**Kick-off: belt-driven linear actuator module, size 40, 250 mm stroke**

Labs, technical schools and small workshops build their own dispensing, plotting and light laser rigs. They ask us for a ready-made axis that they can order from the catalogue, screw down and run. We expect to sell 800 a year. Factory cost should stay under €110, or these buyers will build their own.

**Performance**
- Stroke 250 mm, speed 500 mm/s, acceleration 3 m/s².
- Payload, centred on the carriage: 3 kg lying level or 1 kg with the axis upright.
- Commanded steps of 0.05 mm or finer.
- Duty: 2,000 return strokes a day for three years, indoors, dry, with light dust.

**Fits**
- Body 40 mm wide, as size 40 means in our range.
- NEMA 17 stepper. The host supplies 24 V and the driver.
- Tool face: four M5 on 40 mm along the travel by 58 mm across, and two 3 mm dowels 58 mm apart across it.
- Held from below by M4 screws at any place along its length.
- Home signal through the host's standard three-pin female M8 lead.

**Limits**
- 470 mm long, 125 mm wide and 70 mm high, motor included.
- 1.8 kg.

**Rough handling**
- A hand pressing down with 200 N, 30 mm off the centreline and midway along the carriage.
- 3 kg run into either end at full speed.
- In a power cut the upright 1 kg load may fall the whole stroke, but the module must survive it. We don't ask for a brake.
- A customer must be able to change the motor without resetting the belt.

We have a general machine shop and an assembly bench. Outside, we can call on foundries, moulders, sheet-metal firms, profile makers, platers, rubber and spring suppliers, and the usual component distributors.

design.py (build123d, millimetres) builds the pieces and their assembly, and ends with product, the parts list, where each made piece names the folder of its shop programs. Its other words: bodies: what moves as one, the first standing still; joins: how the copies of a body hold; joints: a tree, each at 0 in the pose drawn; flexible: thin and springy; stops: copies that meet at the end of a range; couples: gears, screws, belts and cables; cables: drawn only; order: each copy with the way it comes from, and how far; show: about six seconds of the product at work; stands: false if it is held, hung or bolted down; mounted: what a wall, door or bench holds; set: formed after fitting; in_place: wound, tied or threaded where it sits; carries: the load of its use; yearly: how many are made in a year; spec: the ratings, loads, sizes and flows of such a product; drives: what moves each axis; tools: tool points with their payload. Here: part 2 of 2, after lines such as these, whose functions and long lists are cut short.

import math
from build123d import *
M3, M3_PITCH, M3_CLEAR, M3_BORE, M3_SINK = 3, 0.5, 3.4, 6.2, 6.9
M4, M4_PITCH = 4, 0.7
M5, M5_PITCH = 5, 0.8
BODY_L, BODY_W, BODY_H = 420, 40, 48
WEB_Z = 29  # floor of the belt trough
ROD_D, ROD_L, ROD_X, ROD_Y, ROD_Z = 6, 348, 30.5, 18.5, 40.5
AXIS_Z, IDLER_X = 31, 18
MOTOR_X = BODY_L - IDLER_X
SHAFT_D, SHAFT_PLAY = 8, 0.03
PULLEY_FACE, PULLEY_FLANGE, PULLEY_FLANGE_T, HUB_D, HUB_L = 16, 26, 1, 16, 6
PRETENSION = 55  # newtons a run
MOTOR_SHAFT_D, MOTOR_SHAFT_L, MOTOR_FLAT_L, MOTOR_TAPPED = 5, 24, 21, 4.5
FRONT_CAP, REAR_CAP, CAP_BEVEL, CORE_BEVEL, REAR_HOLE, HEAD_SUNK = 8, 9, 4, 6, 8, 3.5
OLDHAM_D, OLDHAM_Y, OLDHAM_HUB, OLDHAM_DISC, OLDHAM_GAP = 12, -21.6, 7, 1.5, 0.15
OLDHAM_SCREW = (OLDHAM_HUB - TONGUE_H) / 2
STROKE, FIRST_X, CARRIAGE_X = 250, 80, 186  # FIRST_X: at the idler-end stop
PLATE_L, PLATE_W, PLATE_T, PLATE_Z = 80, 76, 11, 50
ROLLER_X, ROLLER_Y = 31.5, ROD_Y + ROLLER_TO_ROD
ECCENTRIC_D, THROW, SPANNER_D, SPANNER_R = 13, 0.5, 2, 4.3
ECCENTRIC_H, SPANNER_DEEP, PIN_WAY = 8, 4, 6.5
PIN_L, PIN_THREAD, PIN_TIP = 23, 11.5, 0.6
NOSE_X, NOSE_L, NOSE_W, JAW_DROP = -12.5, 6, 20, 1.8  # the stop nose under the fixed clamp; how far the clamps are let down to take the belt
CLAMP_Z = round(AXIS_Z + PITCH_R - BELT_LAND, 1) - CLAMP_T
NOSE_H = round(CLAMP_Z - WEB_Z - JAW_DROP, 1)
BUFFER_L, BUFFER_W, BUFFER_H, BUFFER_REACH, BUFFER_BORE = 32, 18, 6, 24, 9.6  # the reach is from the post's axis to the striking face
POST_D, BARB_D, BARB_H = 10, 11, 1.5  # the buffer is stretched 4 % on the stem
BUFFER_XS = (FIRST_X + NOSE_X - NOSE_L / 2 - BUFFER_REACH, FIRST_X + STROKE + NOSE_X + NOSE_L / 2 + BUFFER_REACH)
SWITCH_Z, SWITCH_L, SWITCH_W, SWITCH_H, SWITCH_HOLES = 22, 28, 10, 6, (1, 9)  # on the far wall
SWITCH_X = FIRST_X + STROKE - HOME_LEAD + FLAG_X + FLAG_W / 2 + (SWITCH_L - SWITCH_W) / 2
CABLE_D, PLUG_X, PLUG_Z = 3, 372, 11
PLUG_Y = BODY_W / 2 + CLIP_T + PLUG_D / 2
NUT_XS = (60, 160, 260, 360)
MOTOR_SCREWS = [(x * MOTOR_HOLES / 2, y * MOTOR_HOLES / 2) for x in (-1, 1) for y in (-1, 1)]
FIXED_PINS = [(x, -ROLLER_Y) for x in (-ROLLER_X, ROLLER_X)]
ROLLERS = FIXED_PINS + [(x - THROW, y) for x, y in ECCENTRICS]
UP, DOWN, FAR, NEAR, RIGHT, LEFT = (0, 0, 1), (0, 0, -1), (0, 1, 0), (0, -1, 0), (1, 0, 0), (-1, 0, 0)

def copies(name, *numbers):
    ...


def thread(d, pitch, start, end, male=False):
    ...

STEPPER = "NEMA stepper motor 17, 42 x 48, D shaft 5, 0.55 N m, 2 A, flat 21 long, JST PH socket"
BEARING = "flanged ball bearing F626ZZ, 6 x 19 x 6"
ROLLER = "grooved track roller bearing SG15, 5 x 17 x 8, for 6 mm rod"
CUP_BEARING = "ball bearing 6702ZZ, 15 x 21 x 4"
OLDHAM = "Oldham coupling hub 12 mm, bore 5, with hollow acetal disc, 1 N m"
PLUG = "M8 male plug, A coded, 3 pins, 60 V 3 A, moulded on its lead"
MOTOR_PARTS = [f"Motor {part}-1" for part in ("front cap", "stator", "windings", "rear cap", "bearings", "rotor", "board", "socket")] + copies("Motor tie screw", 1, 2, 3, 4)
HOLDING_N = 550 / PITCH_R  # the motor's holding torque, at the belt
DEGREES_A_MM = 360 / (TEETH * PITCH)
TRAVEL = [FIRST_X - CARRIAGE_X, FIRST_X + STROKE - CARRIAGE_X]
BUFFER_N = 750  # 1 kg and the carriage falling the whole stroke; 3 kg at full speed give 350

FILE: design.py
product = {
    "name": "Belt-driven linear actuator module, size 40",
    "yearly": 800,
    "pieces": {
        "Body profile": {"folder": "body_profile", "material": "aluminium 6063-T6", "finish": "#1d1e22 anodised", "set": True},
        "Guide rod": {"folder": "guide_rod", "material": "hardened shaft steel", "finish": "chrome"},
        "End plate": {"folder": "end_plate", "material": "aluminium 5052-H32", "finish": "aluminium"},
        "Motor plate": {"folder": "motor_plate", "material": "aluminium 6061-T6", "finish": "#7d8089 anodised"},
        "Idler shaft": {"folder": "idler_shaft", "material": "stainless steel 303", "finish": "stainless steel"},
        "Drive shaft": {"folder": "drive_shaft", "material": "aluminium 7075-T6", "finish": "#1d1e22 anodised"},
        "Carriage plate": {"folder": "carriage_plate", "material": "aluminium 6061-T6", "finish": "#7d8089 anodised",
                           "threads": [thread(M5, M5_PITCH, (x, y, 0), (x, y, PLATE_T)) for x, y in FIXED_PINS]},
        "Eccentric bush": {"folder": "eccentric_bush", "material": "stainless steel 303", "finish": "stainless steel",
                           "threads": [thread(M5, M5_PITCH, (-THROW, 0, 0), (-THROW, 0, ECCENTRIC_H))]},
        "Roller pin": {"folder": "roller_pin", "material": "stainless steel 303", "finish": "stainless steel",
                       "threads": [thread(M5, M5_PITCH, (0, 0, PIN_L - PIN_THREAD), (0, 0, PIN_L), male=True)]},
        "Roller spacer": {"folder": "roller_spacer", "material": "stainless steel 303", "finish": "stainless steel"},
        "Fixed clamp": {"folder": "fixed_clamp", "material": "aluminium 6061-T6", "finish": "aluminium"},
        "Sliding clamp": {"folder": "sliding_clamp", "material": "aluminium 6061-T6", "finish": "aluminium"},
        "Fixed pad": {"folder": "fixed_pad", "material": "aluminium 6061-T6", "finish": "#1d1e22 anodised"},
        "Sliding pad": {"folder": "sliding_pad", "material": "aluminium 6061-T6", "finish": "#1d1e22 anodised"},
        "Tension block": {"folder": "tension_block", "material": "aluminium 6061-T6", "finish": "#1d1e22 anodised"},
        "Home flag": {"folder": "home_flag", "material": "galvanised steel DX51D", "finish": "zinc steel"},
        "Buffer post": {"folder": "buffer_post", "material": "aluminium 6061-T6", "finish": "#1d1e22 anodised"},
        "Buffer": {"folder": "buffer", "material": "rubber", "finish": "black rubber"},  # cast polyurethane rubber, 90 Shore A
        "Motor front cap": {"bought": STEPPER, "material": "die-cast aluminium", "finish": "aluminium", "grams": 25,
                            "threads": [thread(M3, M3_PITCH, (x, y, 0), (x, y, -FRONT_CAP)) for x, y in MOTOR_SCREWS]},
        "Motor tie screw": {"bought": STEPPER, "material": "steel", "finish": "blackened steel", "grams": 2.7},
        "Motor rear cap": {"bought": STEPPER, "material": "die-cast aluminium", "finish": "aluminium", "grams": 28},
        "Motor stator": {"bought": STEPPER, "material": "laminated steel", "finish": "black paint", "grams": 165},
        "Motor windings": {"bought": STEPPER, "material": "copper", "finish": "copper", "grams": 45},
        "Motor bearings": {"bought": STEPPER, "material": "bearing steel", "finish": "steel", "grams": 9},
        "Motor rotor": {"bought": STEPPER, "material": "steel", "finish": "ground steel", "grams": 85},
        "Motor board": {"bought": STEPPER, "material": "FR4", "finish": "#3f8f55 plastic", "grams": 0.3},
        "Motor socket": {"bought": STEPPER, "material": "pa66", "finish": "#e4eadc plastic", "grams": 0.4},
        "Pulley": {"bought": "timing pulley HTD 3M, 24 teeth, 15 mm belt, bore 8, short hub 16 x 6 with two M3", "material": "aluminium 6061", "finish": "#1d1e22 anodised", "grams": 18,
                   "threads": [thread(M3, M3_PITCH, (x * SHAFT_D / 2, y * SHAFT_D / 2, HUB_L / 2), (x * HUB_D / 2, y * HUB_D / 2, HUB_L / 2)) for x, y in ((1, 0), (0, -1))]},
        "Belt": {"bought": "timing belt round-tooth 3 mm, 15 wide, open, 816 long", "material": "rubber", "finish": "black rubber", "grams": 27, "flexible": True},
        "Bearing outer ring": {"bought": BEARING, "material": "bearing steel", "finish": "steel", "grams": 7.2},
        "Bearing inner ring": {"bought": BEARING, "material": "bearing steel", "finish": "steel", "grams": 1.7},
        "Cup bearing outer ring": {"bought": CUP_BEARING, "material": "bearing steel", "finish": "steel", "grams": 2.2},
        "Cup bearing inner ring": {"bought": CUP_BEARING, "material": "bearing steel", "finish": "steel", "grams": 1.2},
        "Coupling hub": {"bought": OLDHAM, "material": "aluminium", "finish": "aluminium", "grams": 1.5,
                         "threads": [thread(M3, M3_PITCH, (0, -MOTOR_SHAFT_D / 2, OLDHAM_SCREW), (0, -OLDHAM_D / 2, OLDHAM_SCREW))]},
        "Coupling disc": {"bought": OLDHAM, "material": "acetal (POM)", "finish": "black plastic", "grams": 0.3},
        "Roller outer ring": {"bought": ROLLER, "material": "bearing steel", "finish": "chrome", "grams": 7},
        "Roller inner ring": {"bought": ROLLER, "material": "bearing steel", "finish": "steel", "grams": 2},
        "Cable clip": {"bought": "nylon P-clip 10 mm, 10 wide, M4, black", "material": "pa6", "finish": "black plastic", "grams": 0.9, "flexible": True},
        "Home switch": {"bought": "inductive proximity sensor 28 x 10 x 6, 3 mm, 24 V 10 mA, NPN, normally closed, with a short lead", "material": "PBT", "finish": "black plastic", "grams": 4},
        "Plug body": {"bought": PLUG, "material": "TPU", "finish": "black plastic", "grams": 2},
        "Plug shell": {"bought": PLUG, "material": "brass, nickel plated", "finish": "nickel", "grams": 2.2},  # its M8 x 1 thread takes the host's lead
        "Plug pins": {"bought": PLUG, "material": "brass, gold plated", "finish": "gold", "grams": 0.2},
        "Slot nut": {"bought": "sliding nut M4 for slot 5, with sprung ball", "material": "mild steel", "finish": "zinc steel", "grams": 2.4,
                     "threads": [thread(M4, M4_PITCH, (0, 0, -0.8), (0, 0, 3.7))]},
        # Every screw, set screw and roller pin goes in with medium thread locker, which is not drawn
        "End plate screw": {"bought": "ISO10642 M3x10"},
        "Switch screw": {"bought": "ISO10642 M3x10"},
        "Motor plate screw": {"bought": "ISO4762 M3x8", "finish": "blackened steel"},
        "Motor screw": {"bought": "ISO7380 M3x6"},
        "Clip screw": {"bought": "ISO7380 M3x6"},
        "Flag screw": {"bought": "ISO7380 M3x6"},
        "Shaft screw": {"bought": "ISO7380 M4x6", "finish": "blackened steel"},
        "Set screw": {"bought": "ISO4026 M3x4", "finish": "blackened steel"},
        "Drive set screw": {"bought": "ISO4026 M3x3", "finish": "blackened steel"},
        "Clamp screw": {"bought": "ISO4762 M3x20", "finish": "blackened steel"},
        "Block screw": {"bought": "ISO4762 M3x12", "finish": "blackened steel"},
        "Tension screw": {"bought": "ISO4762 M3x30"},
        "Jam screw": {"bought": "ISO4026 M3x20"},
        "Buffer screw": {"bought": "ISO10642 M3x10"},
        "Slot washer": {"bought": "ISO7089 M3", "finish": "blackened steel"},
        "Clip washer": {"bought": "ISO7089 M3"},
    },
    "bodies": {
        "frame": ["Body profile-1"],
        "carriage": ["Carriage plate-1", "Fixed pad-1", "Sliding pad-1", "Tension block-1", "Fixed clamp-1", "Sliding clamp-1", "Tension screw-1", "Jam screw-1",
                     "Home flag-1", *copies("Flag screw", 1, 2), *copies("Slot washer", 1, 2), *copies("Eccentric bush", 1, 2), *copies("Block screw", 1, 2), *copies("Clamp screw", *range(1, 7)),
                     *[f"Roller {part}-{n}" for part in ("inner ring", "spacer", "pin") for n in range(1, 5)]],
        "drive pulley": ["Pulley-2", "Drive shaft-1", *copies("Set screw", 3, 4), "Bearing inner ring-3", "Cup bearing inner ring-1", "Shaft screw-3",
                         "Motor rotor-1", "Coupling hub-1", "Coupling disc-1", "Drive set screw-1"],
        "idler": ["Pulley-1", "Idler shaft-1", *copies("Set screw", 1, 2), *copies("Bearing inner ring", 1, 2), *copies("Shaft screw", 1, 2)],
        **{f"roller {n}": [f"Roller outer ring-{n}"] for n in range(1, 5)},
    },
    "joins": [
        ["Plug body-1", "Cable clip-1", "clamp"],
        *[[f"Buffer-{n}", f"Buffer post-{n}", "press"] for n in (1, 2)],  # the soft pad closes behind the barb
        *[[rod, "Body profile-1", "crimp"] for rod in copies("Guide rod", 1, 2)],  # the body's lips are rolled over the rods
        *[[ring, "Body profile-1", "press"] for ring in [*copies("Bearing outer ring", 1, 2, 3), "Cup bearing outer ring-1"]],
    ],
    "joints": [
        {"name": "travel", "type": "slide", "on": "frame", "moves": "carriage", "at": [CARRIAGE_X, 0, ROD_Z], "axis": RIGHT, "range": TRAVEL},
        {"name": "motor", "type": "hinge", "on": "frame", "moves": "drive pulley", "at": [MOTOR_X, 0, AXIS_Z], "axis": FAR},
        {"name": "idler", "type": "hinge", "on": "frame", "moves": "idler", "at": [IDLER_X, 0, AXIS_Z], "axis": FAR},
        *[{"name": f"roller {n}", "type": "hinge", "on": "carriage", "moves": f"roller {n}", "at": [CARRIAGE_X + x, y, ROD_Z], "axis": UP} for n, (x, y) in enumerate(ROLLERS, 1)],
    ],
    # Beyond the motor-end stop the carriage plate has 9.5 mm to the motor plate, at every setting of the belt.
    "stops": [{"joint": "travel", "at": at, "between": ["Fixed clamp-1", f"Buffer-{n}"]} for n, at in enumerate(TRAVEL, 1)],
    "couples": [
        {"follows": "motor", "drive": "travel", "ratio": DEGREES_A_MM, "between": ["Pulley-2", "Sliding clamp-1"], "belt": "Belt-1"},
        {"follows": "idler", "drive": "motor", "between": ["Pulley-1", "Pulley-2"], "belt": "Belt-1"},
        *[{"follows": f"roller {n}", "drive": "travel", "between": [f"Roller outer ring-{n}", f"Guide rod-{1 if y < 0 else 2}"], "friction": True} for n, (x, y) in enumerate(ROLLERS, 1)],
    ],
    # Rated: half the holding torque. 3 kg and the carriage at 3 m/s2 take 10 N, friction 5 N. Peak: the holding torque, at standstill only.
    # The belt is set to PRETENSION, which is more than the peak, so that neither run goes slack anywhere in the stroke.
    "drives": [{"joint": "travel", "by": ["Motor stator-1", "Motor rotor-1"], "rated": round(HOLDING_N / 2), "peak": round(HOLDING_N), "speed": 500, "brake": False}],
    "tools": [{"on": "Carriage plate-1", "at": [CARRIAGE_X, 0, PLATE_Z + PLATE_T], "payload_kg": 3}],
    # Motor rail: 24 V, 3 A from the host's fused supply, through its stop button's contactor to a step-and-direction chopper set to 2 A a phase;
    #   the host's four-core lead plugs into the JST PH socket (2 A a way) on the motor's board, which carries both windings.
    # Sensor rail: 24 V, 10 mA from the host's controller, by a standard female M8 lead to the plug on the far wall (1 plus, 3 minus, 4 signal to its home input)
    #   and through the switch's own three-core lead below. Switch, lead and plug are one bought unit and lie outside the body, away from the belt.
    # There is no brake, encoder or fan, and no cable moves.
    "cables": [{"d": CABLE_D, "finish": "black rubber", "through": [
        ["frame", [SWITCH_X + SWITCH_L / 2, BODY_W / 2 + SWITCH_H / 2, SWITCH_Z], RIGHT],
        ["frame", [PLUG_X, PLUG_Y, PLUG_Z], RIGHT]]}],
    "order": [
        {"put": ["Body profile-1"]},
        # the rods are laid into the open grooves from the sides; the body is then rolled and staked
        {"put": ["Guide rod-1"], "from": NEAR, "travel": 10},
        {"put": ["Guide rod-2"], "from": FAR, "travel": 10},
        *[{"put": [f"Slot nut-{n}"], "from": RIGHT, "travel": BODY_L - x + 10} for n, x in enumerate(NUT_XS, 1)],
        {"put": copies("Buffer post", 1, 2), "from": UP, "travel": 25},
        {"put": copies("Buffer screw", 1, 2), "from": UP, "travel": 30},
        {"put": copies("Buffer", 1, 2), "from": UP, "travel": 25},
        {"put": ["Pulley-1"], "path": [[0, 1.5, 0], [0, 0, 35]]},
        {"put": ["Pulley-2"], "path": [[0, -1.5, 0], [0, 0, 35]]},
        {"put": ["Idler shaft-1"], "from": FAR, "travel": 50},
        {"group": "drive shaft", "steps": [
            {"put": ["Drive shaft-1"]},
            {"put": ["Cup bearing outer ring-1", "Cup bearing inner ring-1"], "from": FAR, "travel": 50}]},
        {"put": ["@drive shaft"], "from": NEAR, "travel": 50},
        {"put": ["Bearing outer ring-1", "Bearing inner ring-1"], "from": NEAR, "travel": 12},
        {"put": ["Bearing outer ring-2", "Bearing inner ring-2"], "from": FAR, "travel": 12},
        # The drive shaft's far bearing is pressed by both rings as far as the shaft's shoulder, with the cup's rim on the anvil.
        {"put": ["Bearing outer ring-3", "Bearing inner ring-3"], "from": FAR, "travel": 12},
        {"put": ["Shaft screw-1"], "from": NEAR, "travel": 12},
        {"put": copies("Shaft screw", 2, 3), "from": FAR, "travel": 12},
        {"put": copies("Set screw", 1, 3), "from": [-1, 0, 1], "travel": 25},
        {"put": copies("Set screw", 2, 4), "from": [1, 0, 1], "travel": 25},
        {"group": "motor", "steps": [
            {"put": MOTOR_PARTS},
            {"put": ["Coupling hub-1", "Coupling disc-1"], "from": FAR, "travel": 30},
            {"put": ["Drive set screw-1"], "from": [-1, 0, 1], "travel": 10},
            {"put": ["Motor plate-1"], "from": FAR, "travel": 30},
            {"put": copies("Motor screw", 1, 2, 3, 4), "from": FAR, "travel": 12}]},
        {"put": ["@motor"], "from": NEAR, "travel": 30},
        {"put": copies("Motor plate screw", 1, 2, 3), "from": NEAR, "travel": 15},
        # The carriage is built on the bench, pads and clamps too. Their screws are left JAW_DROP loose, so both jaws hang open and captive.
        {"group": "carriage", "steps": [
            {"put": ["Carriage plate-1"]},
            {"put": ["Tension block-1", "Fixed pad-1", "Sliding pad-1", "Home flag-1"], "from": DOWN, "travel": 10},
            {"put": copies("Flag screw", 1, 2), "from": DOWN, "travel": 40},
            {"put": ["Fixed clamp-1", "Sliding clamp-1"], "from": DOWN, "travel": 10},
            {"put": copies("Slot washer", 1, 2), "from": UP, "travel": 10},
            {"put": [*copies("Block screw", 1, 2), *copies("Clamp screw", *range(1, 7))], "from": UP, "travel": 30},
            {"put": ["Tension screw-1", "Jam screw-1"], "from": RIGHT, "travel": 40},
            {"put": copies("Eccentric bush", 1, 2), "from": UP, "travel": 12}]},
        {"put": ["@carriage"], "from": UP, "travel": 40},
        *[{"put": [f"Roller outer ring-{n}", f"Roller inner ring-{n}"], "from": NEAR if y < 0 else FAR, "travel": 20} for n, (x, y) in enumerate(ROLLERS, 1)],
        {"put": copies("Roller spacer", 1, 2), "from": NEAR, "travel": 20},
        {"put": copies("Roller spacer", 3, 4), "from": FAR, "travel": 20},
        {"put": copies("Roller pin", 1, 2, 3, 4), "from": DOWN, "travel": 25},
        # The belt's ends are pushed into the open jaws from the carriage's two ends; the clamp screws are then drawn up from above, and the belt is tensioned.
        {"put": ["Belt-1"], "in_place": "threaded"},
        {"put": ["End plate-1"], "from": LEFT, "travel": 10},
        {"put": copies("End plate screw", 1, 2, 3, 4), "from": LEFT, "travel": 15},
        {"put": ["End plate-2"], "from": RIGHT, "travel": 10},
        {"put": copies("End plate screw", 5, 6, 7, 8), "from": RIGHT, "travel": 15},
        {"group": "plug", "steps": [
            {"put": ["Plug body-1", "Plug shell-1", "Plug pins-1"]},
            {"put": ["Cable clip-1"], "from": RIGHT, "travel": 30}]},
        {"put": ["Home switch-1"], "from": FAR, "travel": 15},
        {"put": ["@plug"], "from": FAR, "travel": 15},
        {"put": ["Clip washer-1"], "from": FAR, "travel": 15},
        {"put": ["Clip screw-1", *copies("Switch screw", 1, 2)], "from": FAR, "travel": 20},
    ],
    "show": [{"move": {"travel": TRAVEL[1] - 5}, "seconds": 1.2}, {"move": {"travel": TRAVEL[0] + 5}, "seconds": 1.6},
             {"move": {"travel": -40}, "seconds": 0.6}, {"move": {"travel": 20}, "seconds": 0.6}, {"move": {"travel": 80}, "seconds": 0.6},
             {"move": {"travel": 135}, "seconds": 0.6}, {"move": {"travel": 0}, "seconds": 1}],
    "stands": False, "mounted": ["Body profile-1", *copies("Slot nut", 1, 2, 3, 4)],  # the host machine's screws draw it down by the slot nuts
    "carries": [{"on": ["Carriage plate-1"], "newtons": 30}],
    "spec": {"grams": 1350,
             "volts": 24, "mates": [["Motor plate-1", "NEMA 17"]],
             "loads": [{"joint": "travel", "newtons": round(HOLDING_N)},  # the belt carries no more: the motor slips
                       *[{"on": pulley, "newtons": 2 * PRETENSION, "way": way} for pulley, way in (("Pulley-1", RIGHT), ("Pulley-2", LEFT))],
                       {"on": "Buffer post-1", "newtons": BUFFER_N, "way": LEFT, "at": [BUFFER_XS[0] + POST_D / 2, 0, WEB_Z + BUFFER_H / 2]},
                       {"on": "Fixed clamp-1", "newtons": BUFFER_N, "way": LEFT, "at": [CARRIAGE_X + NOSE_X + NOSE_L / 2, 0, CLAMP_Z - NOSE_H / 2]},
                       {"on": "Carriage plate-1", "newtons": 200, "way": DOWN, "at": [CARRIAGE_X, ROLLER_Y, PLATE_Z + PLATE_T]}]},  # a hand leaning on it
}
